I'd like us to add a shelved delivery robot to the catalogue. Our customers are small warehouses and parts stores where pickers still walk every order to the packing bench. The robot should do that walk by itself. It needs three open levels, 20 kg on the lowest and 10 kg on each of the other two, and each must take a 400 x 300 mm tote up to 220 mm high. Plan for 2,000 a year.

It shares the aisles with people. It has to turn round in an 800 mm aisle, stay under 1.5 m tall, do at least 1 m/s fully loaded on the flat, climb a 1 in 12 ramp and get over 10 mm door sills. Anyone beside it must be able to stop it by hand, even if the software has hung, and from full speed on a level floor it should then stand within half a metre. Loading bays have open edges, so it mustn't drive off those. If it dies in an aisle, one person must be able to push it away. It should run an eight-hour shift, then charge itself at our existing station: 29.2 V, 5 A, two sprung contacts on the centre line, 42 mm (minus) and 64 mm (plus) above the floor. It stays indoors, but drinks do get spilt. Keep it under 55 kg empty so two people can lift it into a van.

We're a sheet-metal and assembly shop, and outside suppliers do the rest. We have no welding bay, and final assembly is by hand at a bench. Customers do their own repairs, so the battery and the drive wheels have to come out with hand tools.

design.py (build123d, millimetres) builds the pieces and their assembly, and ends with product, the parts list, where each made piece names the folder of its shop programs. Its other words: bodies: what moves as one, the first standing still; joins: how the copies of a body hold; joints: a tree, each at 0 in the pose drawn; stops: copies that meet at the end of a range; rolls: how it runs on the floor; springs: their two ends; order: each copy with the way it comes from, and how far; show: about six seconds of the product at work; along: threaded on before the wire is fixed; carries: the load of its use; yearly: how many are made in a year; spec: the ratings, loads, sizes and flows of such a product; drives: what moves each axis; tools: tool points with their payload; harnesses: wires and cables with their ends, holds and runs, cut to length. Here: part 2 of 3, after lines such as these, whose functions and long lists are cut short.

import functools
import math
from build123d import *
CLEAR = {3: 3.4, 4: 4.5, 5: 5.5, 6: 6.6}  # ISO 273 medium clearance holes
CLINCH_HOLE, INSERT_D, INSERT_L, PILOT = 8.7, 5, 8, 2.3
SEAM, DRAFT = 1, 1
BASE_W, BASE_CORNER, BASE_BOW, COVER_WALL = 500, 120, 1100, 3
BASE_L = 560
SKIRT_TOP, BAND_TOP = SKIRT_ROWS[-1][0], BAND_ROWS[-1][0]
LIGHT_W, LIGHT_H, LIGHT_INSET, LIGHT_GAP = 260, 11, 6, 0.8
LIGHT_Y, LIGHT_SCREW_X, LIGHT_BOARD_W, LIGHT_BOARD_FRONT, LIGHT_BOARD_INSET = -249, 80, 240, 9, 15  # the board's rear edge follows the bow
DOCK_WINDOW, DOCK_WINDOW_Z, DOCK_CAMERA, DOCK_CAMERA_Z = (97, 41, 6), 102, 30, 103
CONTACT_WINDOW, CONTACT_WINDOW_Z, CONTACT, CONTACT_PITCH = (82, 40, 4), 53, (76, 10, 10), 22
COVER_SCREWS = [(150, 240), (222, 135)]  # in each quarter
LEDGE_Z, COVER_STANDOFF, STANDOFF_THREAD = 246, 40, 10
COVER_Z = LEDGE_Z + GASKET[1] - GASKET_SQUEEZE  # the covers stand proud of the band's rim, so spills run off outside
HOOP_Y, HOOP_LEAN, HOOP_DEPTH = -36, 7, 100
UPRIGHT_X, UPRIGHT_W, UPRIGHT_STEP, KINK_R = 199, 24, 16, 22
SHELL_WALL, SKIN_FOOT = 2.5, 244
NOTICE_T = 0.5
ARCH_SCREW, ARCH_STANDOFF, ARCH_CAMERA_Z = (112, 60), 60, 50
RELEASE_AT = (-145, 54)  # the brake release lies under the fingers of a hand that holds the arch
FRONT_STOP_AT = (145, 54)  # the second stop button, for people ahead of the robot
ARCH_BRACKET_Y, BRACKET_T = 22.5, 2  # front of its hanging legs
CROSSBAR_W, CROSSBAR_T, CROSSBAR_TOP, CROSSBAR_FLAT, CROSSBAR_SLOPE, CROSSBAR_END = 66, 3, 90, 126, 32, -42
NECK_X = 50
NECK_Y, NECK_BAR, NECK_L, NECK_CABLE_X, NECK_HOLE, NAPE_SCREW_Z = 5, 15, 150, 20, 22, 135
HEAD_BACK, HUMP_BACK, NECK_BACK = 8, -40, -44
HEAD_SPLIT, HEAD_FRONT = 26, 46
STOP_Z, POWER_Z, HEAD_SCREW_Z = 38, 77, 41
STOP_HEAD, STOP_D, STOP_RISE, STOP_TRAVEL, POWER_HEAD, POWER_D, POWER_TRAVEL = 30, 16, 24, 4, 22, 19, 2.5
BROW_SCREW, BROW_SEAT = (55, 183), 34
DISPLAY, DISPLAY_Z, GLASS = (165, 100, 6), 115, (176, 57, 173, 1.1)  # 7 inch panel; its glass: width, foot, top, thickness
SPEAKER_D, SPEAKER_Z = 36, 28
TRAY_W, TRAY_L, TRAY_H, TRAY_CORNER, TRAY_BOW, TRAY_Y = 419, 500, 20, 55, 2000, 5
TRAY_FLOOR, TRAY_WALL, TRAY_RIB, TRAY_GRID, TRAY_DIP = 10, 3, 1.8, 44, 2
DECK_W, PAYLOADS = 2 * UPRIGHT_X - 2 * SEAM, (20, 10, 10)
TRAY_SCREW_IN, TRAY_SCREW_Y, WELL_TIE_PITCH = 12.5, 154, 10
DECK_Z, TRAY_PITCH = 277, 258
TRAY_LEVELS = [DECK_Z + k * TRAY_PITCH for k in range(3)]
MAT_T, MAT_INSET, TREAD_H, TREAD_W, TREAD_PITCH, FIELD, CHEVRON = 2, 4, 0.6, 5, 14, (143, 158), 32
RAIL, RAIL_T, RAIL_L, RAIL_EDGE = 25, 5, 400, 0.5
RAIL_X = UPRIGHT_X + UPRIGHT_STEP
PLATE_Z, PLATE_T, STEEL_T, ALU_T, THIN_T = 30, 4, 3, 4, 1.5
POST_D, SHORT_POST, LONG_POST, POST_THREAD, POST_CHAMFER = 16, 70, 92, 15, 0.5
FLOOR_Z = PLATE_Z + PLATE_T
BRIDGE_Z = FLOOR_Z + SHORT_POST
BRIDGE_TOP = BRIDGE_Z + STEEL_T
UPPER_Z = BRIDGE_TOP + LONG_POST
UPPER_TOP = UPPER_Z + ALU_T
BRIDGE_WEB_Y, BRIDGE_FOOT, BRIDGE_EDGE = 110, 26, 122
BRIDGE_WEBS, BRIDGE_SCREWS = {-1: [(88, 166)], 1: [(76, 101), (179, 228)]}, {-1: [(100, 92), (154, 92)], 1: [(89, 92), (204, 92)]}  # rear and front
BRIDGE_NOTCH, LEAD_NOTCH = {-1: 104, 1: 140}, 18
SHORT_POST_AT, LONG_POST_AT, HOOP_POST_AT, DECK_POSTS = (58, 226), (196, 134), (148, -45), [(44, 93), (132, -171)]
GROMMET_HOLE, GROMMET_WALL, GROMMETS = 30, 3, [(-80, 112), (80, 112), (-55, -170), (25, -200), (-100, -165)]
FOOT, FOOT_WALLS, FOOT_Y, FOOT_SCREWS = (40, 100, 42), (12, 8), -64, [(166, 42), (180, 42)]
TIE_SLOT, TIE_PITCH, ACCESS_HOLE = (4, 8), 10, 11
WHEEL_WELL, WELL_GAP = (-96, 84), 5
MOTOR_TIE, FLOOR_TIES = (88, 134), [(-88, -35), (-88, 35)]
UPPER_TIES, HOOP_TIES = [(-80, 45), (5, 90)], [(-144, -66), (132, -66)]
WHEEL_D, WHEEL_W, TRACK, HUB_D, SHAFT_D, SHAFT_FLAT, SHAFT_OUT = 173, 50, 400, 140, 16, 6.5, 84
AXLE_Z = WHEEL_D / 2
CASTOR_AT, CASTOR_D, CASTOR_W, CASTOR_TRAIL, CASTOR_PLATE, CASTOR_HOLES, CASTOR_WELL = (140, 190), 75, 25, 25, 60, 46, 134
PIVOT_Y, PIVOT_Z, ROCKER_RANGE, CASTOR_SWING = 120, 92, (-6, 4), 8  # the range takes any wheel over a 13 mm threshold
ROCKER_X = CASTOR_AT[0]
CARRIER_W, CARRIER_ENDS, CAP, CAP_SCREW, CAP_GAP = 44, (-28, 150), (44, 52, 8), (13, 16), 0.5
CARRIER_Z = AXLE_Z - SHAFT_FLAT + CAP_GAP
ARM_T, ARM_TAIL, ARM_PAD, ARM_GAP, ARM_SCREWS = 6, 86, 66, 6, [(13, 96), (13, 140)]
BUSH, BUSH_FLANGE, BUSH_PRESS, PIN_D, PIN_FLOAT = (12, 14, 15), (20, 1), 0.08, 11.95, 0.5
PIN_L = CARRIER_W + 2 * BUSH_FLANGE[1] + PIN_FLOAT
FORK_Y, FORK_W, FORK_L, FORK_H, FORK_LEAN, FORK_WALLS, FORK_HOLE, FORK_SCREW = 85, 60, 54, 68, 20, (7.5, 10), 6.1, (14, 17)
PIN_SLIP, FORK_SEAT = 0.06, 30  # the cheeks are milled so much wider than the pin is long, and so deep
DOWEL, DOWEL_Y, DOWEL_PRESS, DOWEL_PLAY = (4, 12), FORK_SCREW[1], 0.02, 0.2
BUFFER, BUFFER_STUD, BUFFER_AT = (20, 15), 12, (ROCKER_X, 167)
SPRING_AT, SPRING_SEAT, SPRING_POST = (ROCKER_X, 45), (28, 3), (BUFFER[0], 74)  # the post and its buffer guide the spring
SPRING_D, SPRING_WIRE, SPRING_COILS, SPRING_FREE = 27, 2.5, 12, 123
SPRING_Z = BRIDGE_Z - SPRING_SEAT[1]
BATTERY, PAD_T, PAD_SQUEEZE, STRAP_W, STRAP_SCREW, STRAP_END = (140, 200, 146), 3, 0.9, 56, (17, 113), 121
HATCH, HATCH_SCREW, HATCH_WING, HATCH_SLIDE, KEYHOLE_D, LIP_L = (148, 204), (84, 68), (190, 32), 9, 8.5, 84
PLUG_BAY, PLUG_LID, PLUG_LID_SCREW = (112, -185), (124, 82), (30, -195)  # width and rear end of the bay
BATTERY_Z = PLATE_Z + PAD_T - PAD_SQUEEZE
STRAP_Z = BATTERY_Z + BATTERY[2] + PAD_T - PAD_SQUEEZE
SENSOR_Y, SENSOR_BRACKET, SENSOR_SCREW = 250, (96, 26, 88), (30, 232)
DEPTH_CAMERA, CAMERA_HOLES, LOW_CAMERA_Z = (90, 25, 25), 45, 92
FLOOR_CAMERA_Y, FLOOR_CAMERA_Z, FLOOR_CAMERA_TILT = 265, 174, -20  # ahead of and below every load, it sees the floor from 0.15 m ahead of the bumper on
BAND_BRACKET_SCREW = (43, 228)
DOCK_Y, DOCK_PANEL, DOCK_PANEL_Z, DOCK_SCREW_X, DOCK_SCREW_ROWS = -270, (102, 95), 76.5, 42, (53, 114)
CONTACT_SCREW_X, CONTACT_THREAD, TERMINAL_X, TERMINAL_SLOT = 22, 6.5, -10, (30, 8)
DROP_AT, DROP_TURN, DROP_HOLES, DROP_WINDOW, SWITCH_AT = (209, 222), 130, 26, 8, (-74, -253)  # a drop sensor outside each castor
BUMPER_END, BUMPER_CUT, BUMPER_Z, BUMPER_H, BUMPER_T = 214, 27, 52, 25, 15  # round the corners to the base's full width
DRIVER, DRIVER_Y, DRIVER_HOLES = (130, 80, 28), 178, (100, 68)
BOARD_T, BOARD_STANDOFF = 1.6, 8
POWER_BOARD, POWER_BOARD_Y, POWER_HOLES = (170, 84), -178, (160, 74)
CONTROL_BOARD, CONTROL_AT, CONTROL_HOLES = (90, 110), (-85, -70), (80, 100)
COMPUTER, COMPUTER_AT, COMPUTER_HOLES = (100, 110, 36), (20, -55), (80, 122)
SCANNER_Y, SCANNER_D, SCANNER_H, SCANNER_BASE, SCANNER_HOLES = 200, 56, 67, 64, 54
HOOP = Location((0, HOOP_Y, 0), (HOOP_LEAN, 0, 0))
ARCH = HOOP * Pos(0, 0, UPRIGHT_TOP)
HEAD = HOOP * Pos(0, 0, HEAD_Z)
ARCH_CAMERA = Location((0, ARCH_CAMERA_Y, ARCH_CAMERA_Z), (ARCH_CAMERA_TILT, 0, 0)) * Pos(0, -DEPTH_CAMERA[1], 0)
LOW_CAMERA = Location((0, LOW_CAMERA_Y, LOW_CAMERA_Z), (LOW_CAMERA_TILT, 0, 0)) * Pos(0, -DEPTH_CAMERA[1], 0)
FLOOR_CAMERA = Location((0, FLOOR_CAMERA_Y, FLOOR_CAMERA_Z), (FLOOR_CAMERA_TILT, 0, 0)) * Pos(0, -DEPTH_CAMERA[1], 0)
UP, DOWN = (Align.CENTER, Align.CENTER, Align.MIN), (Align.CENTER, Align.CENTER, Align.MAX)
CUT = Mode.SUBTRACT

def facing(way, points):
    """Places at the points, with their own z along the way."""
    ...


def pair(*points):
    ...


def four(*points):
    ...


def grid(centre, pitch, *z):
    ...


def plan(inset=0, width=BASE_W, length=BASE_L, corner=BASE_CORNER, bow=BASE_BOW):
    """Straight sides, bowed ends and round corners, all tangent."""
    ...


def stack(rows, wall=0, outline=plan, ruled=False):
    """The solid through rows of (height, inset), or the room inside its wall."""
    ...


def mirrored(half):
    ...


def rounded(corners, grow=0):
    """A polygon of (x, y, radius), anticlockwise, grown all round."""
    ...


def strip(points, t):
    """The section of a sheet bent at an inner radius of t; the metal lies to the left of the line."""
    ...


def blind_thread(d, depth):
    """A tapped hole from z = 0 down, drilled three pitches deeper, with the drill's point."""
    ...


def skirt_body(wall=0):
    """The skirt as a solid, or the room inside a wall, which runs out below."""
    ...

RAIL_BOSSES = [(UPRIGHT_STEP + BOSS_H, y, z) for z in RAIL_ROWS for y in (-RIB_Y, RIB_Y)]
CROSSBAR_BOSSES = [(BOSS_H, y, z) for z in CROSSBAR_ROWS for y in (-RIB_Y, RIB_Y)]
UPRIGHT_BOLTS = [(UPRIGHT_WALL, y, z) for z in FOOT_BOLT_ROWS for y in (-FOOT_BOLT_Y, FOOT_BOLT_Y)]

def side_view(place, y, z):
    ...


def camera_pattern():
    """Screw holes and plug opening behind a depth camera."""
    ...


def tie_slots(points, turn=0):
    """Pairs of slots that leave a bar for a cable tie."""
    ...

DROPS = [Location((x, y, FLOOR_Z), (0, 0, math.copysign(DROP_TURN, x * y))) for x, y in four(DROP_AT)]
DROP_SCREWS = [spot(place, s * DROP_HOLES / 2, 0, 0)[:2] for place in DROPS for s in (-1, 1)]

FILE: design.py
FORK_BOLTS = pair(*[(ROCKER_X + x, FORK_Y + y) for x, y in four(FORK_SCREW)])
FORK_DOWELS = pair((ROCKER_X, FORK_Y - DOWEL_Y), (ROCKER_X, FORK_Y + DOWEL_Y))


def hatch_opening():
    """The battery passes on its tray, with its strap; a hand reaches its plugs through the bay behind it."""
    x, front, rear = HATCH[0] / 2, HATCH[1] / 2, -HATCH[1] / 2 - HATCH_SLIDE
    bay, strap = PLUG_BAY[0] / 2, STRAP_W / 2 + 3
    return rounded(mirrored([(bay, PLUG_BAY[1], 10), (bay, rear, 3), (x, rear, 2), (x, front, 2), (strap, front, 3), (strap, STRAP_END + 3, 2)]))


def wheel_well():
    """Its notch lays the axle cap bare: a straight driver reaches the screws, and the wheel drops out with its shaft."""
    x, end, half = (TRACK - WHEEL_W) / 2 - WELL_GAP, TRACK / 2 - SHAFT_OUT - 2, CAP[1] / 2 + 2
    rear, front = WHEEL_WELL
    return rounded([(BASE_W, rear, 0), (BASE_W, front, 0), (x, front, 10), (x, half, 3), (end, half, 6), (end, -half, 6), (x, -half, 3), (x, rear, 10)])


def make_bottom_plate():
    with BuildPart() as plate:
        with BuildSketch():
            add(plan(COVER_WALL + 2))
            with Locations(*pair((CASTOR_AT[0], -CASTOR_AT[1]))):
                Circle(CASTOR_WELL / 2, mode=CUT)
            with Locations(*pair((CASTOR_AT[0], CASTOR_AT[1] - CASTOR_SWING / 2))):  # the front castors swing with the rockers
                SlotCenterToCenter(CASTOR_SWING, CASTOR_WELL, rotation=90, mode=CUT)
            add([wheel_well(), wheel_well().mirror(Plane.YZ)], mode=CUT)
            with Locations((0, -BASE_L / 2)):  # dock panel
                RectangleRounded(DOCK_PANEL[0] + 6, 44, 4, mode=CUT)
            add(hatch_opening(), mode=CUT)
            holes = [(CLEAR[6], four(SHORT_POST_AT) + pair(HOOP_POST_AT) + FORK_BOLTS), (DOWEL[0] + DOWEL_PLAY, FORK_DOWELS),
                     (4, BRIDGE_BOLTS + four(HATCH_SCREW, SENSOR_SCREW) + pair(PLUG_LID_SCREW)),
                     (3, DROP_SCREWS), (DROP_WINDOW, four(DROP_AT)), (ACCESS_HOLE, four(COVER_SCREWS[1])), (POWER_D + 0.2, [SWITCH_AT])]
            for d, points in holes:
                with Locations(*points):
                    Circle(d / 2, mode=CUT)
            add(tie_slots(FLOOR_TIES), mode=CUT)
        extrude(amount=PLATE_T)
    return plate.part


BRIDGE_BOLTS = [(x, end * y) for end, points in BRIDGE_SCREWS.items() for x, y in pair(*points)]
BRIDGE_LINE = [(BRIDGE_EDGE, STEEL_T), (BRIDGE_WEB_Y, STEEL_T), (BRIDGE_WEB_Y, STEEL_T - SHORT_POST), (BRIDGE_WEB_Y - BRIDGE_FOOT, STEEL_T - SHORT_POST)]


def chassis_bridge(end, holes):
    """A shelf on bent webs; its top's underside lies at z = 0."""
    web = strip(BRIDGE_LINE, STEEL_T)
    with BuildPart() as bridge:
        with BuildSketch():
            add(plan(14))
            Rectangle(BASE_W, BASE_L, align=(Align.CENTER, Align.MAX), mode=CUT)
            Rectangle(BASE_W, 2 * BRIDGE_EDGE, mode=CUT)
            with Locations((0, BASE_L / 2)):  # camera's bracket
                RectangleRounded(BRIDGE_NOTCH[end], BASE_L - 2 * SENSOR_Y + 22, 4, mode=CUT)
            for d, points in [(CLEAR[6], pair(SHORT_POST_AT, LONG_POST_AT)), (CLEAR[4], pair(*COVER_SCREWS)), (LEAD_NOTCH, pair(DROP_AT)), *holes]:
                with Locations(*points):
                    Circle(d / 2, mode=CUT)
        extrude(amount=STEEL_T)
        for inner, outer in BRIDGE_WEBS[end]:
            for x in (-outer, inner):
                extrude(Plane.YZ.offset(x) * web, amount=outer - inner, dir=(1, 0, 0))
        with Locations(*[(x, y, STEEL_T - SHORT_POST) for x, y in pair(*BRIDGE_SCREWS[end])]):
            Hole(CLEAR[4] / 2 + 0.25, STEEL_T)
    return bridge.part


def make_castor_bridge():
    """Carries the rear castors and the power board."""
    return chassis_bridge(-1, [(CLINCH_HOLE, pair(*grid(CASTOR_AT, (CASTOR_HOLES, CASTOR_HOLES)))), (3, grid((0, -POWER_BOARD_Y), POWER_HOLES))])


def make_driver_bridge():
    """Carries the motor driver; the castor arms swing through it."""
    with BuildPart() as bridge:
        add(chassis_bridge(1, [(3, grid((0, DRIVER_Y), DRIVER_HOLES))]))
        with BuildSketch():
            with Locations(*pair((ROCKER_X, 0))):
                RectangleRounded(ARM_PAD + 2 * ARM_GAP, 2 * CASTOR_AT[1] + ARM_PAD + 2 * ARM_GAP, 8)
            add(tie_slots(pair(MOTOR_TIE)))
        extrude(amount=STEEL_T, mode=CUT)
    return bridge.part


COMPUTER_SCREWS, SCANNER_SCREWS = grid(COMPUTER_AT, COMPUTER_HOLES), grid((0, SCANNER_Y), (SCANNER_HOLES, SCANNER_HOLES))


def make_upper_plate():
    with BuildPart() as plate:
        with BuildSketch():
            add(plan(17))
            holes = [(CLEAR[6], four(LONG_POST_AT) + pair(HOOP_POST_AT, *DECK_POSTS, BUFFER_AT, SPRING_AT) + FOOT_BOLTS), (GROMMET_HOLE, GROMMETS),
                     (CLEAR[4], four(*COVER_SCREWS)), (4, pair(BAND_BRACKET_SCREW)), (3, grid(CONTROL_AT, CONTROL_HOLES) + COMPUTER_SCREWS + SCANNER_SCREWS)]
            for d, points in holes:
                with Locations(*points):
                    Circle(d / 2, mode=CUT)
            add(tie_slots(UPPER_TIES), mode=CUT)
            add(tie_slots(HOOP_TIES, 90), mode=CUT)
        extrude(amount=ALU_T)
    return plate.part


FOOT_BOLTS = [(x, FOOT_Y + y) for x, y in four(*FOOT_SCREWS)]


def make_deck_plate():
    with BuildPart() as plate:
        with BuildSketch():
            RectangleRounded(DECK_W - 4, TRAY_L - 60, 45)
            with Locations((0, -44)):  # reaches the plugs of computer and control board
                RectangleRounded(300, 180, 40, mode=CUT)
            with Locations(*[(x, y - TRAY_Y) for x, y in pair(*DECK_POSTS)]):
                Circle(CLEAR[6] / 2, mode=CUT)
            with Locations(*four((DECK_W / 2 - TRAY_SCREW_IN, TRAY_SCREW_Y))):
                Circle(4 / 2, mode=CUT)
        extrude(amount=ALU_T)
    return plate.part


def pillar(d, length, thread):
    with BuildPart() as post:
        Cylinder(d / 2, length, align=UP)
        chamfer(post.edges().filter_by(GeomType.CIRCLE), POST_CHAMFER)
        with Locations(*facing("-Z", [(0, 0, 0)]), Pos(0, 0, length)):
            add(blind_thread(thread, POST_THREAD), mode=CUT)
    return post.part


def make_short_post():
    return pillar(POST_D, SHORT_POST, 6)


def make_long_post():
    return pillar(POST_D, LONG_POST, 6)


def make_hoop_post():
    return pillar(POST_D, UPPER_Z - FLOOR_Z, 6)


def make_spring_post():
    return pillar(*SPRING_POST, 6)


def make_rocker_spring():
    return ring(SPRING_D - 2 * SPRING_WIRE, SPRING_D, UPPER_Z - SPRING_Z)


def make_pivot_pin():
    return pillar(PIN_D, PIN_L, 6)


def fork_section():
    (cheek, base), outside = FORK_WALLS, FORK_W / 2
    return Plane.XZ * rounded(mirrored([(outside, 0, 1), (outside, FORK_H, 1), (outside - cheek, FORK_H, 2), (outside - cheek, base, 3)]))


def make_pivot_fork():
    """An extruded channel, sawn aslant so that it leans over the castor's sweep; two screws draw its milled cheeks onto the ends of the pin."""
    base, lean = FORK_WALLS[1], math.tan(math.radians(FORK_LEAN))
    with BuildPart() as fork:
        extrude(fork_section(), amount=FORK_L + FORK_H, both=True)
        for end in (-1, 1):
            split(bisect_by=Plane((0, end * FORK_L / 2, 0), z_dir=(0, -end, end * lean)))
        with Locations((0, 0, FORK_H)):
            Box(PIN_L + PIN_SLIP, 2 * (FORK_L + FORK_H), FORK_SEAT, align=DOWN, mode=CUT)
        with Locations(*facing("+X", [(0, PIVOT_Y - FORK_Y, PIVOT_Z - FLOOR_Z)])):
            Hole(FORK_HOLE / 2)
        with Locations(*four((*FORK_SCREW, base))):
            Hole(6 / 2, base)
        with Locations((0, -DOWEL_Y, base), (0, DOWEL_Y, base)):
            Hole((DOWEL[0] - DOWEL_PRESS) / 2, base)
    return fork.part


def make_wheel_carrier():
    """The rocker's beam, at its height above the floor; it bears on the axle, which runs along x at y = 0."""
    with BuildPart() as carrier:
        with BuildSketch(Plane.YZ):
            with Locations((CARRIER_ENDS[0], CARRIER_Z)):
                Rectangle(CARRIER_ENDS[1] - CARRIER_ENDS[0], BRIDGE_Z - CARRIER_Z, align=Align.MIN)
            with Locations((0, AXLE_Z - SHAFT_D / 2)):
                SlotCenterToCenter(SHAFT_D, SHAFT_D, rotation=90, mode=CUT)
        extrude(amount=CARRIER_W / 2, both=True)
        for way, x in (("+X", CARRIER_W / 2), ("-X", -CARRIER_W / 2)):
            with Locations(*facing(way, [(x, PIVOT_Y, PIVOT_Z)])):
                CounterSinkHole(BUSH[1] / 2, BUSH[1] / 2 + POST_CHAMFER, counter_sink_angle=90)  # H7 seat of the bushes
        with Locations(*facing("-Z", four((*CAP_SCREW, CARRIER_Z))), *facing("+Z", [(x, y, BRIDGE_Z) for x, y in pair(*ARM_SCREWS)])):
            add(blind_thread(6, POST_THREAD), mode=CUT)
        with Locations((0, SPRING_AT[1], BRIDGE_Z)):
            Hole(SPRING_SEAT[0] / 2, SPRING_SEAT[1])
    return carrier.part


def make_castor_arm():
    stem, pad, y = CARRIER_W / 2, ARM_PAD / 2, CASTOR_AT[1]
    with BuildPart() as arm:
        with BuildSketch():
            add(rounded(mirrored([(stem, ARM_TAIL, 4), (stem, ARM_SCREWS[1][1], 20), (pad, y - pad, 20), (pad, y + pad, 8)])))
            with Locations(*pair(*ARM_SCREWS)):
                Circle(CLEAR[6] / 2, mode=CUT)
            with Locations(*grid((0, y), (CASTOR_HOLES, CASTOR_HOLES))):
                Circle(6 / 2, mode=CUT)
        extrude(amount=ARM_T)
    return arm.part


def make_axle_cap():
    with BuildPart() as cap:
        with BuildSketch():
            RectangleRounded(CAP[0], CAP[1], 4)
            with Locations(*four(CAP_SCREW)):
                Circle(CLEAR[6] / 2, mode=CUT)
        extrude(amount=CAP[2])
    return cap.part


def ring(bore, outside, length):
    with BuildPart() as tube:
        Cylinder(outside / 2, length, align=UP)
        Hole(bore / 2)
    return tube.part


BATTERY_LIP, STRAP_Y, STRAP_H = (BATTERY[0] / 2 + 0.5 + STEEL_T, 24), BATTERY[1] / 2 + 0.5, STRAP_Z - PLATE_Z
BATTERY_TRAY_LINE = [(-BATTERY_LIP[0], BATTERY_LIP[1]), (-BATTERY_LIP[0], 0), (BATTERY_LIP[0], 0), BATTERY_LIP]
STRAP_LINE = [(-STRAP_END, 0), (-STRAP_Y, 0), (-STRAP_Y, STRAP_H), (STRAP_Y, STRAP_H), (STRAP_Y, 0), (STRAP_END, 0)]
SENSOR_BRACKET_LINE = [(-SENSOR_BRACKET[1], 0), (0, 0), (0, SENSOR_BRACKET[2])]
CAMERA_KNEE = side_view(LOW_CAMERA, 0, -22)
CAMERA_BRACKET_LINE = [(SENSOR_Y - SENSOR_BRACKET[1], FLOOR_Z), (CAMERA_KNEE[0], FLOOR_Z), CAMERA_KNEE, side_view(LOW_CAMERA, 0, DEPTH_CAMERA[2] / 2)]

BAND_BRACKET_RISE = (UPPER_Z - side_view(FLOOR_CAMERA, 0, 0)[1]) / math.cos(math.radians(FLOOR_CAMERA_TILT))
BAND_BRACKET_LINE = [side_view(FLOOR_CAMERA, 0, -DEPTH_CAMERA[2] / 2), side_view(FLOOR_CAMERA, 0, BAND_BRACKET_RISE), (BAND_BRACKET_SCREW[1] - 7, UPPER_Z)]


def make_battery_tray():
    """It hangs by keyholes on its slackened screws, and slides back off them only when the plug lid is away."""
    with BuildPart() as tray:
        extrude(Plane.XZ * strip(BATTERY_TRAY_LINE, STEEL_T), amount=LIP_L / 2, both=True)
        with BuildSketch():
            RectangleRounded(BATTERY[0] - 10, 2 * STRAP_END, 4)
            with Locations((0, HATCH_SLIDE / 2)):
                with GridLocations(1, 2 * HATCH_SCREW[1], 1, 2):
                    RectangleRounded(*HATCH_WING, 4)
                with Locations(*four(HATCH_SCREW)):
                    SlotCenterToCenter(HATCH_SLIDE, CLEAR[4], rotation=90, mode=CUT)
                    with Locations((0, HATCH_SLIDE / 2)):
                        Circle(KEYHOLE_D / 2, mode=CUT)
            with Locations(*four(STRAP_SCREW)):
                Circle(4 / 2, mode=CUT)
        extrude(amount=STEEL_T)
    return tray.part


def make_plug_lid():
    with BuildPart() as lid:
        with BuildSketch():
            with Locations((0, -STRAP_END - SEAM)):
                RectangleRounded(*PLUG_LID, 4, align=(Align.CENTER, Align.MAX))
            with Locations(*pair(PLUG_LID_SCREW)):
                Circle(CLEAR[4] / 2, mode=CUT)
        extrude(amount=BRACKET_T)
    return lid.part


def make_battery_strap():
    with BuildPart() as strap:
        extrude(Plane.YZ * strip(STRAP_LINE, THIN_T), amount=STRAP_W / 2, both=True)
        with Locations(*four((*STRAP_SCREW, THIN_T))):
            Hole(CLEAR[4] / 2 + 0.25, THIN_T)
    return strap.part


def make_battery_pad():
    with BuildPart() as pad:
        with BuildSketch():
            RectangleRounded(STRAP_W, BATTERY[1] - 20, 4)
        extrude(amount=PAD_T)  # drawn free; the battery squeezes it by 30%
    return pad.part


def make_sensor_bracket():
    """Its outer face lies at y = 0; it takes the dock unit."""
    with BuildPart() as bracket:
        extrude(Plane.YZ * strip(SENSOR_BRACKET_LINE, BRACKET_T), amount=SENSOR_BRACKET[0] / 2, both=True)
        with Locations(*pair((SENSOR_SCREW[0], SENSOR_SCREW[1] - SENSOR_Y, BRACKET_T))):
            Hole(CLEAR[4] / 2, BRACKET_T)
        with BuildSketch(Plane.XZ.shift_origin((0, 0, -FLOOR_Z))):
            with Locations(*pair((CAMERA_HOLES / 2, LOW_CAMERA_Z), *[(DOCK_SCREW_X, z) for z in DOCK_SCREW_ROWS])):
                Circle(CLEAR[3] / 2)
            with Locations((0, DOCK_CAMERA_Z - 1)):  # camera's plug
                RectangleRounded(18, 32, 3)
            with Locations((0, CONTACT_WINDOW_Z + 4)):  # leads of the contacts
                RectangleRounded(36, 24, 6)
        extrude(amount=BRACKET_T, mode=CUT)
    return bracket.part


def make_camera_bracket():
    with BuildPart() as bracket:
        extrude(Plane.YZ * strip(CAMERA_BRACKET_LINE, BRACKET_T), amount=SENSOR_SCREW[0] + 8, both=True)
        extrude(LOW_CAMERA * camera_pattern(), amount=2 * BRACKET_T, both=True, mode=CUT)
        with Locations(*pair((*SENSOR_SCREW, FLOOR_Z + BRACKET_T))):
            Hole(CLEAR[4] / 2, BRACKET_T)
    return bracket.part


def make_band_bracket():
    """It hangs under the upper plate and aims the floor camera."""
    with BuildPart() as bracket:
        extrude(Plane.YZ * strip(BAND_BRACKET_LINE, BRACKET_T), amount=BAND_BRACKET_SCREW[0] + 8, both=True)
        with BuildSketch(Location((0, SCANNER_Y, UPPER_Z))):  # notch for the scanner's screws
            RectangleRounded(SCANNER_BASE + 4, SCANNER_BASE + 4, 3)
        extrude(amount=-BRACKET_T, mode=CUT)
        extrude(FLOOR_CAMERA * camera_pattern(), amount=2 * BRACKET_T, both=True, mode=CUT)
        with Locations(*pair((*BAND_BRACKET_SCREW, UPPER_Z))):
            Hole(CLEAR[4] / 2, BRACKET_T)
    return bracket.part


def bare_board(size, holes):
    with BuildPart() as board:
        with BuildSketch():
            Rectangle(*size)
            with Locations(*holes):
                Circle(3.2 / 2, mode=CUT)
        extrude(amount=BOARD_T)
    return board.part


def make_power_board():
    return bare_board(POWER_BOARD, grid((0, 0), POWER_HOLES))


def make_control_board():
    return bare_board(CONTROL_BOARD, grid((0, 0), CONTROL_HOLES))


def on_bow(x, inset):
    """The point at x that lies so far inside the base's rear bow, in the light board's frame."""
    return x, BASE_BOW - BASE_L / 2 - math.sqrt((BASE_BOW - inset) ** 2 - x ** 2) - LIGHT_Y


LIGHT_EDGE = [on_bow(s * LIGHT_BOARD_W / 2, LIGHT_BOARD_INSET) for s in (-1, 0, 1)]
LIGHT_SIDES = [LIGHT_EDGE[0], *pair((LIGHT_BOARD_W / 2, LIGHT_BOARD_FRONT)), LIGHT_EDGE[-1]]


def make_light_board():
    with BuildPart() as board:
        with BuildSketch():
            with BuildLine():
                Polyline(*LIGHT_SIDES)
                ThreePointArc(*LIGHT_EDGE)
            make_face()
            with Locations(*pair((LIGHT_SCREW_X, 0))):
                Circle(3.2 / 2, mode=CUT)
        extrude(amount=BOARD_T)
    return board.part


# ---------------------------------------------------------------- bought units

def turned(*profile):
    with BuildPart() as body:
        with BuildSketch(Plane.XZ):
            Polygon(*profile, align=None)
        revolve(axis=Axis.Z)
    return body.part


HUB_BEARING, HUB_BEARING_Z, STATOR, MAGNET_BORE, HUB_BORE = (17, 35, 10), 12, (84, 118, 26), 119, 130  # 6003 bearings, 27 slots, 30 poles
BRAKE, BRAKE_LINING, BRAKE_GAP = (50, 82), 2, 0.2


def make_hub_stator():
    """Fixed shaft and wound stator; z points inboard from the tread's middle."""
    seat, end, shoulder = HUB_BEARING[0] / 2, HUB_BEARING_Z + HUB_BEARING[2], TRACK / 2 - ROCKER_X - CARRIER_W / 2
    with BuildPart() as stator:
        add(turned((0, 0.5 - end), (seat, 0.5 - end), (seat, -HUB_BEARING_Z), (seat + 2, -HUB_BEARING_Z), (seat + 2, -3), (STATOR[0] / 2, -3), (STATOR[0] / 2, 3), (seat + 2, 3),
                   (seat + 2, HUB_BEARING_Z), (seat, HUB_BEARING_Z), (seat, shoulder), (SHAFT_D / 2, shoulder), (SHAFT_D / 2, SHAFT_OUT - 0.5), (SHAFT_D / 2 - 0.5, SHAFT_OUT), (0, SHAFT_OUT)))
        with BuildSketch():
            Circle(STATOR[1] / 2)
            Circle(STATOR[0] / 2, mode=CUT)
            with PolarLocations(STATOR[1] / 2, 27):
                Rectangle(20, 3, mode=CUT)
        extrude(amount=STATOR[2] / 2, both=True)
        with Locations((0, SHAFT_FLAT, shoulder)):
            Box(SHAFT_D, SHAFT_D, SHAFT_OUT, align=(Align.CENTER, Align.MIN, Align.MIN), mode=CUT)
    return stator.part


def make_hub_encoder():
    with BuildPart() as encoder:
        with Locations((0, 0, 3)):
            Cylinder(28, 4, align=UP)
        Hole(HUB_BEARING[0] / 2 + 2)
    return encoder.part


def make_hub_brake():
    """Coil, springs and armature, on the stator's web; drawn released."""
    inner, outer, face = BRAKE[0] / 2, BRAKE[1] / 2, 4 - WHEEL_W / 2 + BRAKE_LINING + BRAKE_GAP
    return turned((inner, face), (outer, face), (outer, -3), (inner, -3))


def make_hub_lining():
    inner, outer, wall = BRAKE[0] / 2, BRAKE[1] / 2, 4 - WHEEL_W / 2
    return turned((inner, wall), (outer, wall), (outer, wall + BRAKE_LINING), (inner, wall + BRAKE_LINING))


def make_hub_magnets():
    with BuildPart() as magnets:
        with BuildSketch():
            Circle(HUB_BORE / 2)
            Circle(MAGNET_BORE / 2, mode=CUT)
            with PolarLocations(MAGNET_BORE / 2, 30):
                Rectangle(5, 1.5, mode=CUT)
        extrude(amount=STATOR[2] / 2, both=True)
    return magnets.part


def make_hub_shell():
    side, seat, end = WHEEL_W / 2, HUB_BEARING[1] / 2, HUB_BEARING_Z + HUB_BEARING[2]
    return turned((0, -side), (HUB_D / 2 - 2, -side), (HUB_D / 2, 2 - side), (HUB_D / 2, side - 4), (HUB_BORE / 2, side - 4), (HUB_BORE / 2, 4 - side),
                  (seat + 6, 4 - side), (seat + 4, -HUB_BEARING_Z), (seat, -HUB_BEARING_Z), (seat, -end), (seat - 3, -end), (seat - 3, -end - 0.5), (0, -end - 0.5))


def make_hub_cover():
    side, seat, end, seal = WHEEL_W / 2, HUB_BEARING[1] / 2, HUB_BEARING_Z + HUB_BEARING[2], HUB_BEARING[0] / 2 + 0.1
    with BuildPart() as cover:
        add(turned((seal, side), (seal, end + 0.5), (seat - 3, end + 0.5), (seat - 3, end), (seat, end), (seat, HUB_BEARING_Z), (seat + 4, HUB_BEARING_Z),
                   (seat + 6, side - 4), (HUB_D / 2, side - 4), (HUB_D / 2, side)))
        with Locations((0, 0, side)), PolarLocations(HUB_D / 2 - 4, 6):  # screw heads
            Cylinder(3, 2, align=UP)
    return cover.part


def make_hub_tyre():
    with BuildPart() as tyre:
        with BuildSketch(Plane.XZ):
            add(rounded([(HUB_D / 2, 2 - WHEEL_W / 2, 0), (WHEEL_D / 2, -WHEEL_W / 2, 9), (WHEEL_D / 2, WHEEL_W / 2, 9), (HUB_D / 2, WHEEL_W / 2 - 2, 0)]))
            with Locations((WHEEL_D / 2, 0)), GridLocations(1, 12, 1, 2):  # tread grooves
                Rectangle(4, 2.5, mode=CUT)
        revolve(axis=Axis.Z)
    return tyre.part


def make_hub_inner_ring():
    return ring(HUB_BEARING[0], sum(HUB_BEARING[:2]) / 2 - 0.1, HUB_BEARING[2])


def make_hub_outer_ring():
    return ring(sum(HUB_BEARING[:2]) / 2, HUB_BEARING[1], HUB_BEARING[2])


CASTOR_T, CASTOR_RACE, CASTOR_HUB, CASTOR_AXLE = 2.5, (48, 9), 28, 8
CASTOR_CROWN, CASTOR_AXLE_Z = -CASTOR_T - CASTOR_RACE[1], CASTOR_D / 2 - BRIDGE_Z


def make_castor_plate():
    with BuildPart() as plate:
        with BuildSketch():
            RectangleRounded(CASTOR_PLATE, CASTOR_PLATE, 6)
            with GridLocations(CASTOR_HOLES, CASTOR_HOLES, 2, 2):
                Circle(CLEAR[6] / 2, mode=CUT)
        extrude(amount=-CASTOR_T)
        rivet = CASTOR_CROWN - CASTOR_T - 0.1
        add(turned((0, rivet - 2.4), (5, rivet - 2.4), (7.5, rivet), (5, rivet), (5, -6.9), (18, -6.9), (22, -CASTOR_T), (0, -CASTOR_T)))  # upper race and king pin
    return plate.part

def make_castor_fork():
    x = CASTOR_HUB / 2 + CASTOR_T
    with BuildPart() as fork:
        extrude(Plane.XZ * strip([(x, -BRIDGE_Z), (x, CASTOR_CROWN), (-x, CASTOR_CROWN), (-x, -BRIDGE_Z)], CASTOR_T), amount=CASTOR_D, both=True)
        cheek = [(23, CASTOR_CROWN, 0), (-23, CASTOR_CROWN, 0), (-CASTOR_TRAIL - 13, CASTOR_AXLE_Z - 10, 9), (-CASTOR_TRAIL + 6, CASTOR_AXLE_Z - 10, 9), (23, CASTOR_CROWN - 12, 10)]
        extrude(Plane.YZ * rounded(cheek), amount=CASTOR_D, both=True, mode=Mode.INTERSECT)
        with Locations((0, 0, CASTOR_CROWN)):  # lower race
            Cone(CASTOR_RACE[0] / 2, CASTOR_RACE[0] / 2 - 2, CASTOR_RACE[1] / 2, align=UP)
            Hole(5.1, CASTOR_RACE[1])
        with Locations(*facing("+X", [(0, -CASTOR_TRAIL, CASTOR_AXLE_Z)])):
            Cylinder(CASTOR_AXLE / 2, 2 * x + 2)
    return fork.part


def make_castor_wheel():
    with BuildPart() as wheel:
        Cylinder(CASTOR_D / 2, CASTOR_W)
        fillet(wheel.edges().filter_by(GeomType.CIRCLE), 5)
        with Locations((0, 0, -CASTOR_W / 2), (0, 0, CASTOR_W / 2)):
            Cylinder(CASTOR_D / 3, 14, mode=CUT)
        Cylinder(9, CASTOR_HUB - 0.4)
        Hole(CASTOR_AXLE / 2 + 0.1)
    return wheel.part


MOUTHS = {"XT60": (16, 8.7, 8), "MR30": (12.2, 6, 6), "USB-A": (13, 5.5, 12), "USB-C": (9, 3.2, 6.5), "JST XH 2": (7.8, 6.2, 5), "JST XH 3": (10.3, 6.2, 5), "JST XH 4": (12.8, 6.2, 5),
          "JST PH 3": (8.3, 5, 4.5), "JST PH 8": (18.3, 5, 4.5), "JST GH 3": (5.5, 4.7, 3), "JST GH 4": (6.7, 4.7, 3)}
# Each unit's sockets, in its own frame: kind, middle of the mouth, the way out
SOCKETS = {
    "Battery": {name: (kind, (x, -BATTERY[1] / 2, z), (0, -1, 0)) for name, kind, x, z in (("power", "XT60", 42, 22), ("enable", "JST XH 2", -42, 18), ("gauge", "JST XH 3", -42, 38))},
    "Motor driver": {"supply": ("XT60", (-35, 0, DRIVER[2]), (0, 0, 1)), "can": ("JST PH 3", (10, 0, DRIVER[2]), (0, 0, 1)),
                     **{f"{name} {what}": (kind, (s * DRIVER[0] / 2, y, 17), (s, 0, 0)) for name, s in (("left", -1), ("right", 1))
                        for what, kind, y in (("phases", "MR30", -5), ("encoder", "JST PH 8", 15))}},
    "Computer": {"scanner": ("USB-A", (-28, COMPUTER[1] / 2, 14), (0, 1, 0)), "low camera": ("USB-A", (26, COMPUTER[1] / 2, 26), (0, 1, 0)),
                 "floor camera": ("USB-A", (26, COMPUTER[1] / 2, 14), (0, 1, 0)),
                 "display": ("USB-C", (COMPUTER[0] / 2, -21, 12), (1, 0, 0)), "arch camera": ("USB-A", (COMPUTER[0] / 2, -1, 12), (1, 0, 0)),
                 "dock camera": ("USB-A", (15, -COMPUTER[1] / 2, 26), (0, -1, 0)), "link": ("JST XH 4", (-24, -COMPUTER[1] / 2, 24), (0, -1, 0))},
    "Laser scanner": {"data": ("JST GH 4", (0, -SCANNER_BASE / 2, 10), (0, -1, 0))},
    "Depth camera": {"data": ("USB-C", (0, 0, 0), (0, -1, 0))},
    "Dock camera": {"data": ("JST GH 4", (0, 0, 10), (0, -1, 0))},
    "Drop sensor": {"data": ("JST GH 3", (0, 0, 14), (0, 0, 1))},
    "Display": {"data": ("USB-C", (NECK_CABLE_X, -DISPLAY[2] - 5, -5), (0, 0, -1)), "power": ("JST XH 2", (-30, -DISPLAY[2] - 5, -5), (0, 0, -1))},
}


def pin_row(out):
    return (0, 1, 0) if out[0] else (1, 0, 0)


def mouths(unit):
    with BuildPart() as rooms:
        for kind, at, out in SOCKETS[unit].values():
            with Locations(Plane(at, pin_row(out), out).location):
                Box(*MOUTHS[kind], align=DOWN)
                if kind == "XT60":
                    with Locations((0, 0, -0.5)), GridLocations(7.2, 1, 2, 1):  # contacts
                        Cylinder(2.2, MOUTHS[kind][2], align=DOWN, mode=CUT)
    return rooms.part


def make_battery():
    with BuildPart() as battery:
        Box(*BATTERY, align=UP)
        fillet(battery.edges(), 4)
        add(mouths("Battery"), mode=CUT)
    return battery.part


def make_motor_driver():
    with BuildPart() as driver:
        Box(DRIVER[0], DRIVER[1], 3, align=UP)
        Box(DRIVER[0], DRIVER[1] - 24, DRIVER[2], align=UP)
        with GridLocations(*DRIVER_HOLES, 2, 2):
            Hole(CLEAR[3] / 2)
        add(mouths("Motor driver"), mode=CUT)
    return driver.part


def make_computer():
    with BuildPart() as computer:
        Box(COMPUTER[0], COMPUTER_HOLES[1] + 10, 3, align=UP)
        Box(*COMPUTER, align=UP)
        with Locations((0, 0, COMPUTER[2])), GridLocations(8, 1, 11, 1):  # cooling fins
            Box(4, COMPUTER[1], 8, mode=CUT)
        with GridLocations(*COMPUTER_HOLES, 2, 2):
            Hole(CLEAR[3] / 2)
        add(mouths("Computer"), mode=CUT)
    return computer.part


def make_laser_scanner():
    with BuildPart() as scanner:
        add(turned((0, 0), (SCANNER_D / 2, 0), (SCANNER_D / 2, SCANNER_H - 18), (SCANNER_D / 2 - 1, SCANNER_H - 18), (SCANNER_D / 2 - 4, SCANNER_H), (0, SCANNER_H)))
        Box(SCANNER_BASE, SCANNER_BASE, 3, align=UP)
        Box(20, SCANNER_BASE / 2, 16, align=(Align.CENTER, Align.MAX, Align.MIN))
        with GridLocations(SCANNER_HOLES, SCANNER_HOLES, 2, 2):
            Hole(CLEAR[3] / 2)
        add(mouths("Laser scanner"), mode=CUT)
    return scanner.part


def make_depth_camera():
    """Its back lies at y = 0 and it looks along +y."""
    with BuildPart() as camera:
        with BuildSketch(Plane.XZ):
            RectangleRounded(DEPTH_CAMERA[0], DEPTH_CAMERA[2], 10)
        extrude(amount=-DEPTH_CAMERA[1])
        with Locations(*facing("+Y", [(x, DEPTH_CAMERA[1], 0) for x in (-32, -11, 18, 33)])):  # lenses and projector
            Hole(4.5, 0.6)
        with Locations(*facing("-Y", pair((CAMERA_HOLES / 2, 0, 0)))):
            Hole(3 / 2, 7)
        add(mouths("Depth camera"), mode=CUT)
    return camera.part


DOCK_CAMERA_L, DOCK_LENS_D = 26, 16


def make_dock_camera():
    with BuildPart() as camera:
        with BuildSketch(Plane.XZ):
            RectangleRounded(DOCK_CAMERA, DOCK_CAMERA, 5)
        extrude(amount=-DOCK_CAMERA_L)
        with BuildSketch(Plane.XZ), Locations((0, LOW_CAMERA_Z - DOCK_CAMERA_Z)):
            SlotCenterToCenter(CAMERA_HOLES, 9)
            with GridLocations(CAMERA_HOLES, 1, 2, 1):
                Circle(3 / 2, mode=CUT)
        extrude(amount=-7)
        with Locations(*facing("+Y", [(0, DOCK_CAMERA_L, 0)])):
            Hole(DOCK_LENS_D / 2, 3)
        add(mouths("Dock camera"), mode=CUT)
    return camera.part


def make_dock_lens():
    with BuildPart() as lens:
        Cylinder(DOCK_LENS_D / 2, 3, align=UP)
        fillet(lens.edges().sort_by(Axis.Z)[-1], 1.5)
    return lens.part


def make_drop_sensor():
    with BuildPart() as sensor:
        Box(DROP_HOLES + 8, 12, 3, align=UP)
        Box(16, 12, 14, align=UP)
        with GridLocations(DROP_HOLES, 1, 2, 1):
            Hole(CLEAR[3] / 2)
        Hole(3, 1)
        add(mouths("Drop sensor"), mode=CUT)
    return sensor.part


def make_bumper_edge():
    with BuildPart() as bumper:
        add(stack([(BUMPER_Z - BUMPER_H / 2, -BUMPER_T / 2), (BUMPER_Z, -BUMPER_T), (BUMPER_Z + BUMPER_H / 2, -BUMPER_T / 2)]))
        for s in (-1, 1):
            split(bisect_by=Plane((s * BASE_W / 2, BUMPER_END, 0), z_dir=Vector(0, 1).rotate(Axis.Z, s * BUMPER_CUT)))
        add(skirt_body(), mode=CUT)
        with Locations(*facing("-Y", [(0, BASE_L / 2 + 1, BUMPER_Z)])):  # boot of the lead
            Cylinder(4, 9, align=UP)
    return bumper.part


def make_display():
    """The cover glass seats at y = 0."""
    w, foot, top, t = GLASS
    with BuildPart() as display:
        extrude(Plane.XZ * rounded(mirrored([(w / 2, foot - DISPLAY_Z, 8), (w / 2, top - DISPLAY_Z, 8)])), amount=-t)
        Box(DISPLAY[0], DISPLAY[2], DISPLAY[1], align=(Align.CENTER, Align.MAX, Align.CENTER))
        with Locations((0, 0, -5)):  # its controller
            Box(90, DISPLAY[2] + 10, 45, align=(Align.CENTER, Align.MAX, Align.MIN))
        add(mouths("Display"), mode=CUT)
    return display.part


def make_loudspeaker():
    r = SPEAKER_D / 2
    return turned((0, -5.5), (8, -5.5), (8, -3), (r - 3.5, -3), (r, -1), (r, 0), (r - 2.4, 0), (5, -1.8), (0, -1))


def make_stop_body():
    with BuildPart() as body:
        add(turned((0, -28), (STOP_D / 2 - 0.3, -28), (STOP_D / 2 - 0.3, -10), (STOP_D / 2, -10), (STOP_D / 2, 0), (10, 0), (10, 4), (9, 5), (6.6, 5), (6.6, 0), (0, 0)))
        with Locations((0, 0, -28)), GridLocations(7, 7, 2, 2):  # two opening contacts
            Box(2.8, 0.5, 6, align=DOWN)
    return body.part


def make_stop_head():
    with BuildPart() as head:
        with Locations((0, 0, STOP_RISE)):
            Cylinder(STOP_HEAD / 2, 13, align=DOWN)
        fillet(head.edges().sort_by(Axis.Z)[-1], 7)
        with Locations((0, 0, STOP_TRAVEL)):
            Cylinder(6.5, 10, align=UP)
    return head.part


def make_button_body():
    with BuildPart() as body:
        add(turned((0, -30), (8, -30), (8, -16), (POWER_D / 2, -16), (POWER_D / 2, 0), (POWER_HEAD / 2, 0), (POWER_HEAD / 2, 1), (POWER_HEAD / 2 - 1, 2), (7.35, 2),
                   (7.35, -3 - POWER_TRAVEL), (0, -3 - POWER_TRAVEL)))
        with Locations((0, 0, -30)), GridLocations(9.5, 1, 2, 1):
            Box(0.5, 2.8, 7, align=DOWN)
    return body.part


def make_button_cap():
    return turned((0, -3), (7.25, -3), (7.25, 2), (6.9, 2.3), (0, 2.3))


def panel_nut(d):
    with BuildPart() as nut:
        with BuildSketch():
            RegularPolygon(d / 2 + 1.5, 6, major_radius=False)
            Circle(d / 2, mode=CUT)
        extrude(amount=-3)
    return nut.part


def grommet(d, panel):
    with BuildPart() as body:
        with BuildSketch(Plane.XZ):
            bore, hole, lip = d / 2 - GROMMET_WALL, d / 2, d / 2 + 2.5
            add(rounded([(bore, -2, 1.5), (lip, -2, 1), (lip, 0, 0), (hole, 0, 0), (hole, panel, 0), (lip, panel, 0), (lip, panel + 2, 1), (bore, panel + 2, 1.5)]))
        revolve(axis=Axis.Z)
    return body.part


def make_rocker_buffer():
    r, high = BUFFER[0] / 2, BUFFER[1]
    return turned((0, -BUFFER_STUD), (3, -BUFFER_STUD), (3, 0), (r, 0), (r, high), (0, high))


def make_fork_dowel():
    with BuildPart() as dowel:
        Cylinder(DOWEL[0] / 2, DOWEL[1], align=UP)
        chamfer(dowel.edges().filter_by(GeomType.CIRCLE), 0.4)
    return dowel.part


def make_pivot_bush():
    (bore, outside, length), (flange, t) = BUSH, BUSH_FLANGE
    outside += BUSH_PRESS
    return turned((bore / 2, t - length), (outside / 2 - 0.4, t - length), (outside / 2, t - length + 0.8), (outside / 2, 0), (flange / 2, 0), (flange / 2, t), (bore / 2, t))


# ---------------------------------------------------------------- fasteners

BUTTON_HEADS = {3: (5.7, 1.65, 2), 4: (7.6, 2.2, 2.5), 5: (9.5, 2.75, 3), 6: (10.5, 3.3, 4)}  # ISO 7380: head, height, key


@functools.cache
def button_screw(d, length):
    head, high, key = BUTTON_HEADS[d]
    with BuildPart() as screw:
        with BuildSketch(Plane.XZ):
            with BuildLine():
                Polyline((0.7 * key, high), (0, high), (0, -length), (0.4 * d, -length), (d / 2, 0.1 * d - length), (d / 2, 0), (head / 2, 0), (head / 2, 0.15 * high))
                RadiusArc((0.7 * key, high), (head / 2, 0.15 * high), 0.6 * head)
            make_face()
        revolve(axis=Axis.Z)
        with BuildSketch(Plane.XY.offset(high)):
            RegularPolygon(key / 2, 6, major_radius=False)
        extrude(amount=-0.6 * high, mode=CUT)
    return screw.part


def make_rail_screw():
    with BuildPart() as screw:  # ISO 10642 M5 x 16
        add(turned((0, -16), (2, -16), (2.5, -15.5), (2.5, -3.1), (5.6, 0), (0, 0)))
        with BuildSketch():
            RegularPolygon(1.5, 6, major_radius=False)
        extrude(amount=-2, mode=CUT)
    return screw.part


def make_dock_screw():
    return tapping_screw(9.5)


def make_light_screw():
    return tapping_screw(19)


def tapping_screw(length):
    with BuildPart() as screw:  # pan head, 2.9
        add(turned((0, -length), (0.3, -length), (1.45, 2.3 - length), (1.45, 0), (2.75, 0), (2.75, 1.4), (1.8, 2.4), (0, 2.4)))
        with Locations((0, 0, 2.4)):
            Box(2.8, 0.6, 2.4, mode=CUT)
            Box(0.6, 2.8, 2.4, mode=CUT)
    return screw.part


def standoff(d, length):
    """Hexagon spacer, with a stud of 2 d below and a thread of 2.5 d or less above."""
    with BuildPart() as spacer:
        with BuildSketch():
            RegularPolygon({3: 5.5, 4: 7}[d] / 2, 6, major_radius=False)
        extrude(amount=length)
        Cylinder(d / 2, 2 * d - 0.5, align=DOWN)
        with Locations((0, 0, length)):
            Hole(d / 2, min(2.5 * d, length - 2))
    return spacer.part


def make_cover_standoff():
    with BuildPart() as spacer:
        with BuildSketch():
            RegularPolygon(7 / 2, 6, major_radius=False)
        extrude(amount=COVER_STANDOFF)
        with Locations(*facing("-Z", [(0, 0, 0)]), Pos(0, 0, COVER_STANDOFF)):
            Hole(4 / 2, STANDOFF_THREAD)
    return spacer.part


def make_clinch_nut():
    return turned((3, -0.9), (CLINCH_HOLE / 2, -0.9), (CLINCH_HOLE / 2, 0), (5.5, 0), (5.5, 4), (3, 4))


def make_insert():
    return turned((2, -INSERT_L), (INSERT_D / 2, -INSERT_L), (INSERT_D / 2, 0), (2, 0))


# ---------------------------------------------------------------- places

ABOVE, BELOW, FORE, AFT, LEFT, RIGHT = (0, 0, 1), (0, 0, -1), (0, 1, 0), (0, -1, 0), (-1, 0, 0), (1, 0, 0)
HOOP_UP, HOOP_DOWN, HOOP_FORE, HOOP_AFT = (tuple((Rot(HOOP_LEAN, 0, 0) * Pos(*way)).position) for way in (ABOVE, BELOW, FORE, AFT))
HERE = [Location()]
HALVES = [Rot(0, 0, 180), Rot(0, 0, 0)]  # turn what stands on the right to the left, or what stands in front to the rear
HUBS = [h * Plane((TRACK / 2, 0, AXLE_Z), FORE, LEFT).location for h in HALVES]
HUB_BEARINGS = [hub * Pos(0, 0, z) for hub in HUBS for z in (-HUB_BEARING_Z - HUB_BEARING[2], HUB_BEARING_Z)]
UPRIGHTS = [HOOP * h * Pos(UPRIGHT_X, 0, 0) for h in HALVES]
CASTORS, ROCKERS = four(CASTOR_AT), pair((ROCKER_X, 0))
PIVOTS = [Pos(x, PIVOT_Y, PIVOT_Z) for x, _ in ROCKERS]
CASTOR_BOLTS = [p for at in CASTORS for p in grid(at, (CASTOR_HOLES, CASTOR_HOLES))]
POWER_SCREWS, CONTROL_SCREWS = grid((0, POWER_BOARD_Y), POWER_HOLES), grid(CONTROL_AT, CONTROL_HOLES)
CONTACT_ROWS = [CONTACT_WINDOW_Z + s * CONTACT_PITCH / 2 for s in (-1, 1)]
STOP, POWER = (HEAD * place for place in facing("-Y", [(0, NECK_BACK, STOP_Z), (0, NECK_BACK, POWER_Z)]))
RELEASE, FRONT_STOP = (ARCH * place for place in facing("+Y", [(x, HOOP_DEPTH / 2, z) for x, z in (RELEASE_AT, FRONT_STOP_AT)]))
SWITCH = facing("-Z", [(*SWITCH_AT, PLATE_Z)])[0]
SHELVES = [Pos(0, TRAY_Y, z) for z in TRAY_LEVELS]
MATS = [place * Pos(0, 0, TRAY_FLOOR + TRAY_WALL) for place in SHELVES]


def level(z, points, way="+Z"):
    return facing(way, [(x, y, z) for x, y in points])


def within(frames, way, points):
    return [frame * place for frame in frames for place in facing(way, points)]


def astride(frames, x):
    """Places to the left and right of each frame, facing outward."""
    return [frame * place for frame in frames for place in facing("-X", [(-x, 0, 0)]) + facing("+X", [(x, 0, 0)])]


PLACES = {
    "Bottom plate": [Pos(0, 0, PLATE_Z)], "Castor bridge": [HALVES[0] * Pos(0, 0, BRIDGE_Z)], "Driver bridge": [Pos(0, 0, BRIDGE_Z)], "Upper plate": [Pos(0, 0, UPPER_Z)],
    "Deck plate": [Pos(0, TRAY_Y, DECK_Z - ALU_T)],
    "Short post": level(FLOOR_Z, four(SHORT_POST_AT)) + level(UPPER_TOP, pair(*DECK_POSTS)) + level(UPPER_Z - SHORT_POST, pair(BUFFER_AT)),
    "Long post": level(BRIDGE_TOP, four(LONG_POST_AT)), "Hoop post": level(FLOOR_Z, pair(HOOP_POST_AT)),
    "Spring post": level(UPPER_Z - SPRING_POST[1], pair(SPRING_AT)), "Rocker spring": level(SPRING_Z, pair(SPRING_AT)),
    "Rocker buffer": facing("-Z", pair((*SPRING_AT, UPPER_Z - SPRING_POST[1]), (*BUFFER_AT, UPPER_Z - SHORT_POST))),
    "Pivot fork": level(FLOOR_Z, pair((ROCKER_X, FORK_Y))), "Fork dowel": level(PLATE_Z, FORK_DOWELS),
    "Pivot pin": within(PIVOTS, "+X", [(-PIN_L / 2, 0, 0)]), "Pivot bush": astride(PIVOTS, CARRIER_W / 2),
    "Wheel carrier": level(0, ROCKERS), "Castor arm": level(BRIDGE_Z, ROCKERS), "Axle cap": level(AXLE_Z - SHAFT_FLAT, ROCKERS, "-Z"),
    "Hub stator": HUBS, "Hub encoder": HUBS, "Hub brake": HUBS, "Hub lining": HUBS, "Hub magnets": HUBS, "Hub shell": HUBS, "Hub cover": HUBS, "Hub tyre": HUBS,
    "Hub inner ring": HUB_BEARINGS, "Hub outer ring": HUB_BEARINGS,
    "Castor plate": level(BRIDGE_Z, CASTORS), "Castor fork": level(BRIDGE_Z, CASTORS),
    "Castor wheel": level(CASTOR_D / 2, [(x, y - CASTOR_TRAIL) for x, y in CASTORS], "+X"), "Clinch nut": level(BRIDGE_TOP, CASTOR_BOLTS[:8]),
    "Battery tray": [Pos(0, 0, PLATE_Z - STEEL_T)], "Battery pad": [Pos(0, 0, PLATE_Z), Pos(0, 0, STRAP_Z - PAD_T)], "Battery": [Pos(0, 0, BATTERY_Z)],
    "Battery strap": [Pos(0, 0, PLATE_Z)], "Plug lid": [Pos(0, 0, PLATE_Z - BRACKET_T)], "Motor driver": [Pos(0, DRIVER_Y, BRIDGE_TOP)],
    "Power board": [Pos(0, POWER_BOARD_Y, BRIDGE_TOP + BOARD_STANDOFF)], "Control board": [Pos(*CONTROL_AT, UPPER_TOP + BOARD_STANDOFF)],
    "Light board": [Pos(0, LIGHT_Y, SKIRT_TOP)], "Board standoff": level(BRIDGE_TOP, POWER_SCREWS) + level(UPPER_TOP, CONTROL_SCREWS),
    "Computer": [Pos(*COMPUTER_AT, UPPER_TOP)], "Laser scanner": [Pos(0, SCANNER_Y, UPPER_TOP)], "Grommet": level(UPPER_Z, GROMMETS),
    "Sensor bracket": [HALVES[0] * Pos(0, SENSOR_Y, FLOOR_Z)], "Camera bracket": HERE, "Band bracket": HERE,
    "Drop sensor": DROPS, "Depth camera": [LOW_CAMERA, ARCH * ARCH_CAMERA, FLOOR_CAMERA],
    "Dock camera": [HALVES[0] * Pos(0, SENSOR_Y, DOCK_CAMERA_Z)], "Dock lens": facing("-Y", [(0, 3 - SENSOR_Y - DOCK_CAMERA_L, DOCK_CAMERA_Z)]),
    "Dock panel": [Pos(0, DOCK_Y, 0)], "Dock window": facing("-Y", [(0, DOCK_Y, DOCK_WINDOW_Z)]), "Charging contact": facing("+Y", [(0, DOCK_Y, z) for z in CONTACT_ROWS]),
    "Main switch body": [SWITCH], "Main switch cap": [SWITCH], "Main switch nut": [SWITCH * Pos(0, 0, -PLATE_T)],
    "Rear skirt": HERE, "Front skirt": HERE, "Rear band": HERE, "Front band": HERE, "Rear cover": HERE, "Front cover": HERE, "Light diffuser": HERE, "Bumper edge": HERE,
    "Cover standoff": level(BRIDGE_TOP, four(*COVER_SCREWS)) + level(UPPER_TOP, four(*COVER_SCREWS)), "Cover gasket": [h * Pos(0, 0, LEDGE_Z) for h in HALVES],
    "Left foot": [Pos(-UPRIGHT_X, FOOT_Y, UPPER_TOP)], "Right foot": [Pos(UPRIGHT_X, FOOT_Y, UPPER_TOP)], "Upright": UPRIGHTS, "Upright skin": UPRIGHTS,
    "Crossbar": [ARCH], "Arch bracket": [ARCH], "Rear arch": [ARCH], "Front arch": [ARCH],
    "Notice plate": within([ARCH], "-Y", [(0, NOTICE_T - HOOP_DEPTH / 2, 0)]),
    "Arch standoff": within([ARCH], "+Y", pair((ARCH_SCREW[0], ARCH_BRACKET_Y - BRACKET_T - ARCH_STANDOFF, ARCH_SCREW[1]))),
    "Neck grommet": within([ARCH], "+Z", pair((NECK_CABLE_X, 0, CROSSBAR_TOP - CROSSBAR_T - BRACKET_T))),
    "Neck post": within([ARCH], "+Z", pair((NECK_X, NECK_Y, CROSSBAR_TOP))), "Rear head": [HEAD], "Front head": [HEAD],
    "Display": [HEAD * Pos(0, HEAD_FRONT, DISPLAY_Z)], "Loudspeaker": within([HEAD], "+Y", [(0, HEAD_FRONT - SHELL_WALL, SPEAKER_Z)]),
    "Stop body": [STOP, FRONT_STOP], "Stop head": [STOP, FRONT_STOP], "Stop nut": [place * Pos(0, 0, -SHELL_WALL) for place in (STOP, FRONT_STOP)],
    "Power button body": [POWER], "Power button cap": [POWER], "Power button nut": [POWER * Pos(0, 0, -SHELL_WALL)],
    "Release button body": [RELEASE], "Release button cap": [RELEASE], "Release button nut": [RELEASE * Pos(0, 0, -SHELL_WALL)],
    "Left rail": [Pos(-RAIL_X, TRAY_Y, z) for z in TRAY_LEVELS[1:]], "Right rail": [Pos(RAIL_X, TRAY_Y, z) for z in TRAY_LEVELS[1:]],
    "Deck": SHELVES[:1], "Tray": SHELVES[1:], "Deck mat": MATS[:1], "Tray mat": MATS[1:],
    "Parcel": [Pos(0, TRAY_Y, DECK_Z + TRAY_FLOOR + TRAY_WALL + MAT_T)],
    "Rail screw": within(UPRIGHTS, "-X", [(UPRIGHT_STEP - RAIL_T, y, z) for _, y, z in RAIL_BOSSES]),
    "Dock screw": facing("+Y", pair(*[(DOCK_SCREW_X, BRACKET_T - SENSOR_Y, z) for z in DOCK_SCREW_ROWS])),
    "Light screw": level(SKIRT_TOP + LIGHT_H, pair((LIGHT_SCREW_X, LIGHT_Y))),
}
PLACES["Insert"] = (PLACES["Arch standoff"] + within([HEAD], "+Y", pair((BROW_SCREW[0], BROW_SEAT, BROW_SCREW[1])))
                    + within([HEAD], "+Y", pair((NECK_X, NECK_Y - NECK_BAR / 2, NAPE_SCREW_Z))) + within([HEAD], "-Y", pair((NECK_X, NECK_Y + NECK_BAR / 2, HEAD_SCREW_Z))))

# ISO 7380 screws: thread, length, places
SCREWS = {
    "Floor post screw": (6, 16, level(PLATE_Z, four(SHORT_POST_AT), "-Z") + level(BRIDGE_TOP, four(SHORT_POST_AT))),
    "Long post screw": (6, 16, level(BRIDGE_Z, four(LONG_POST_AT), "-Z") + level(UPPER_TOP, four(LONG_POST_AT))),
    "Deck post screw": (6, 16, level(UPPER_Z, pair(*DECK_POSTS), "-Z") + level(DECK_Z, pair(*DECK_POSTS))),
    "Hoop post screw": (6, 16, level(PLATE_Z, pair(HOOP_POST_AT), "-Z") + level(UPPER_TOP, pair(HOOP_POST_AT))),
    "Buffer post screw": (6, 16, level(UPPER_TOP, pair(SPRING_AT, BUFFER_AT))),
    "Fork screw": (6, 16, level(PLATE_Z, FORK_BOLTS, "-Z")),
    "Pivot screw": (6, 16, astride(PIVOTS, FORK_W / 2)),
    "Arm screw": (6, 16, level(BRIDGE_Z + ARM_T, pair(*[(ROCKER_X + x, y) for x, y in pair(*ARM_SCREWS)]))),
    "Bridge screw": (4, 8, level(FLOOR_Z + STEEL_T, BRIDGE_BOLTS)),
    "Castor screw": (6, 12, level(BRIDGE_Z - CASTOR_T, CASTOR_BOLTS, "-Z")),
    "Cap screw": (6, 20, level(AXLE_Z - SHAFT_FLAT - CAP[2], pair(*[(ROCKER_X + x, y) for x, y in four(CAP_SCREW)]), "-Z")),
    "Strap screw": (4, 6, level(PLATE_Z + THIN_T, four(STRAP_SCREW))),
    "Hatch screw": (4, 8, level(PLATE_Z - STEEL_T, four(HATCH_SCREW), "-Z")),
    "Lid screw": (4, 6, level(PLATE_Z - BRACKET_T, pair(PLUG_LID_SCREW), "-Z")),
    "Bracket screw": (4, 6, level(FLOOR_Z + BRACKET_T, four(SENSOR_SCREW)) + level(UPPER_Z - BRACKET_T, pair(BAND_BRACKET_SCREW), "-Z")),
    "Driver screw": (3, 6, level(BRIDGE_TOP + 3, grid((0, DRIVER_Y), DRIVER_HOLES))),
    "Sensor screw": (3, 6, level(FLOOR_Z + 3, DROP_SCREWS)),
    "Unit screw": (3, 8, level(UPPER_TOP + 3, COMPUTER_SCREWS + SCANNER_SCREWS)),
    "Board screw": (3, 6, level(BRIDGE_TOP + BOARD_STANDOFF + BOARD_T, POWER_SCREWS) + level(UPPER_TOP + BOARD_STANDOFF + BOARD_T, CONTROL_SCREWS)),
    "Camera screw": (3, 8, within([HALVES[0] * Pos(0, SENSOR_Y, LOW_CAMERA_Z), *PLACES["Depth camera"]], "-Y", pair((CAMERA_HOLES / 2, -BRACKET_T, 0)))),
    "Contact screw": (3, 8, facing("+Y", pair(*[(CONTACT_SCREW_X, DOCK_Y + SHELL_WALL, z) for z in CONTACT_ROWS]))),
    "Terminal screw": (3, 5, facing("+Y", [(TERMINAL_X, DOCK_Y, z) for z in CONTACT_ROWS])),  # the ring lifts each head by 0.8
    "Standoff screw": (4, 10, level(BRIDGE_Z, four(*COVER_SCREWS), "-Z") + level(UPPER_Z, four(*COVER_SCREWS), "-Z")),
    "Skirt screw": (4, 10, level(SKIRT_TOP, four(*COVER_SCREWS))),
    "Cover screw": (4, 16, level(COVER_Z + COVER_WALL, four(*COVER_SCREWS))),
    "Foot screw": (6, 12, level(UPPER_Z, FOOT_BOLTS, "-Z")),
    "Upright screw": (6, 16, within(UPRIGHTS, "+X", UPRIGHT_BOLTS)),
    "Crossbar screw": (5, 10, within(UPRIGHTS, "+X", [(x + CROSSBAR_T, y, z) for x, y, z in CROSSBAR_BOSSES])),
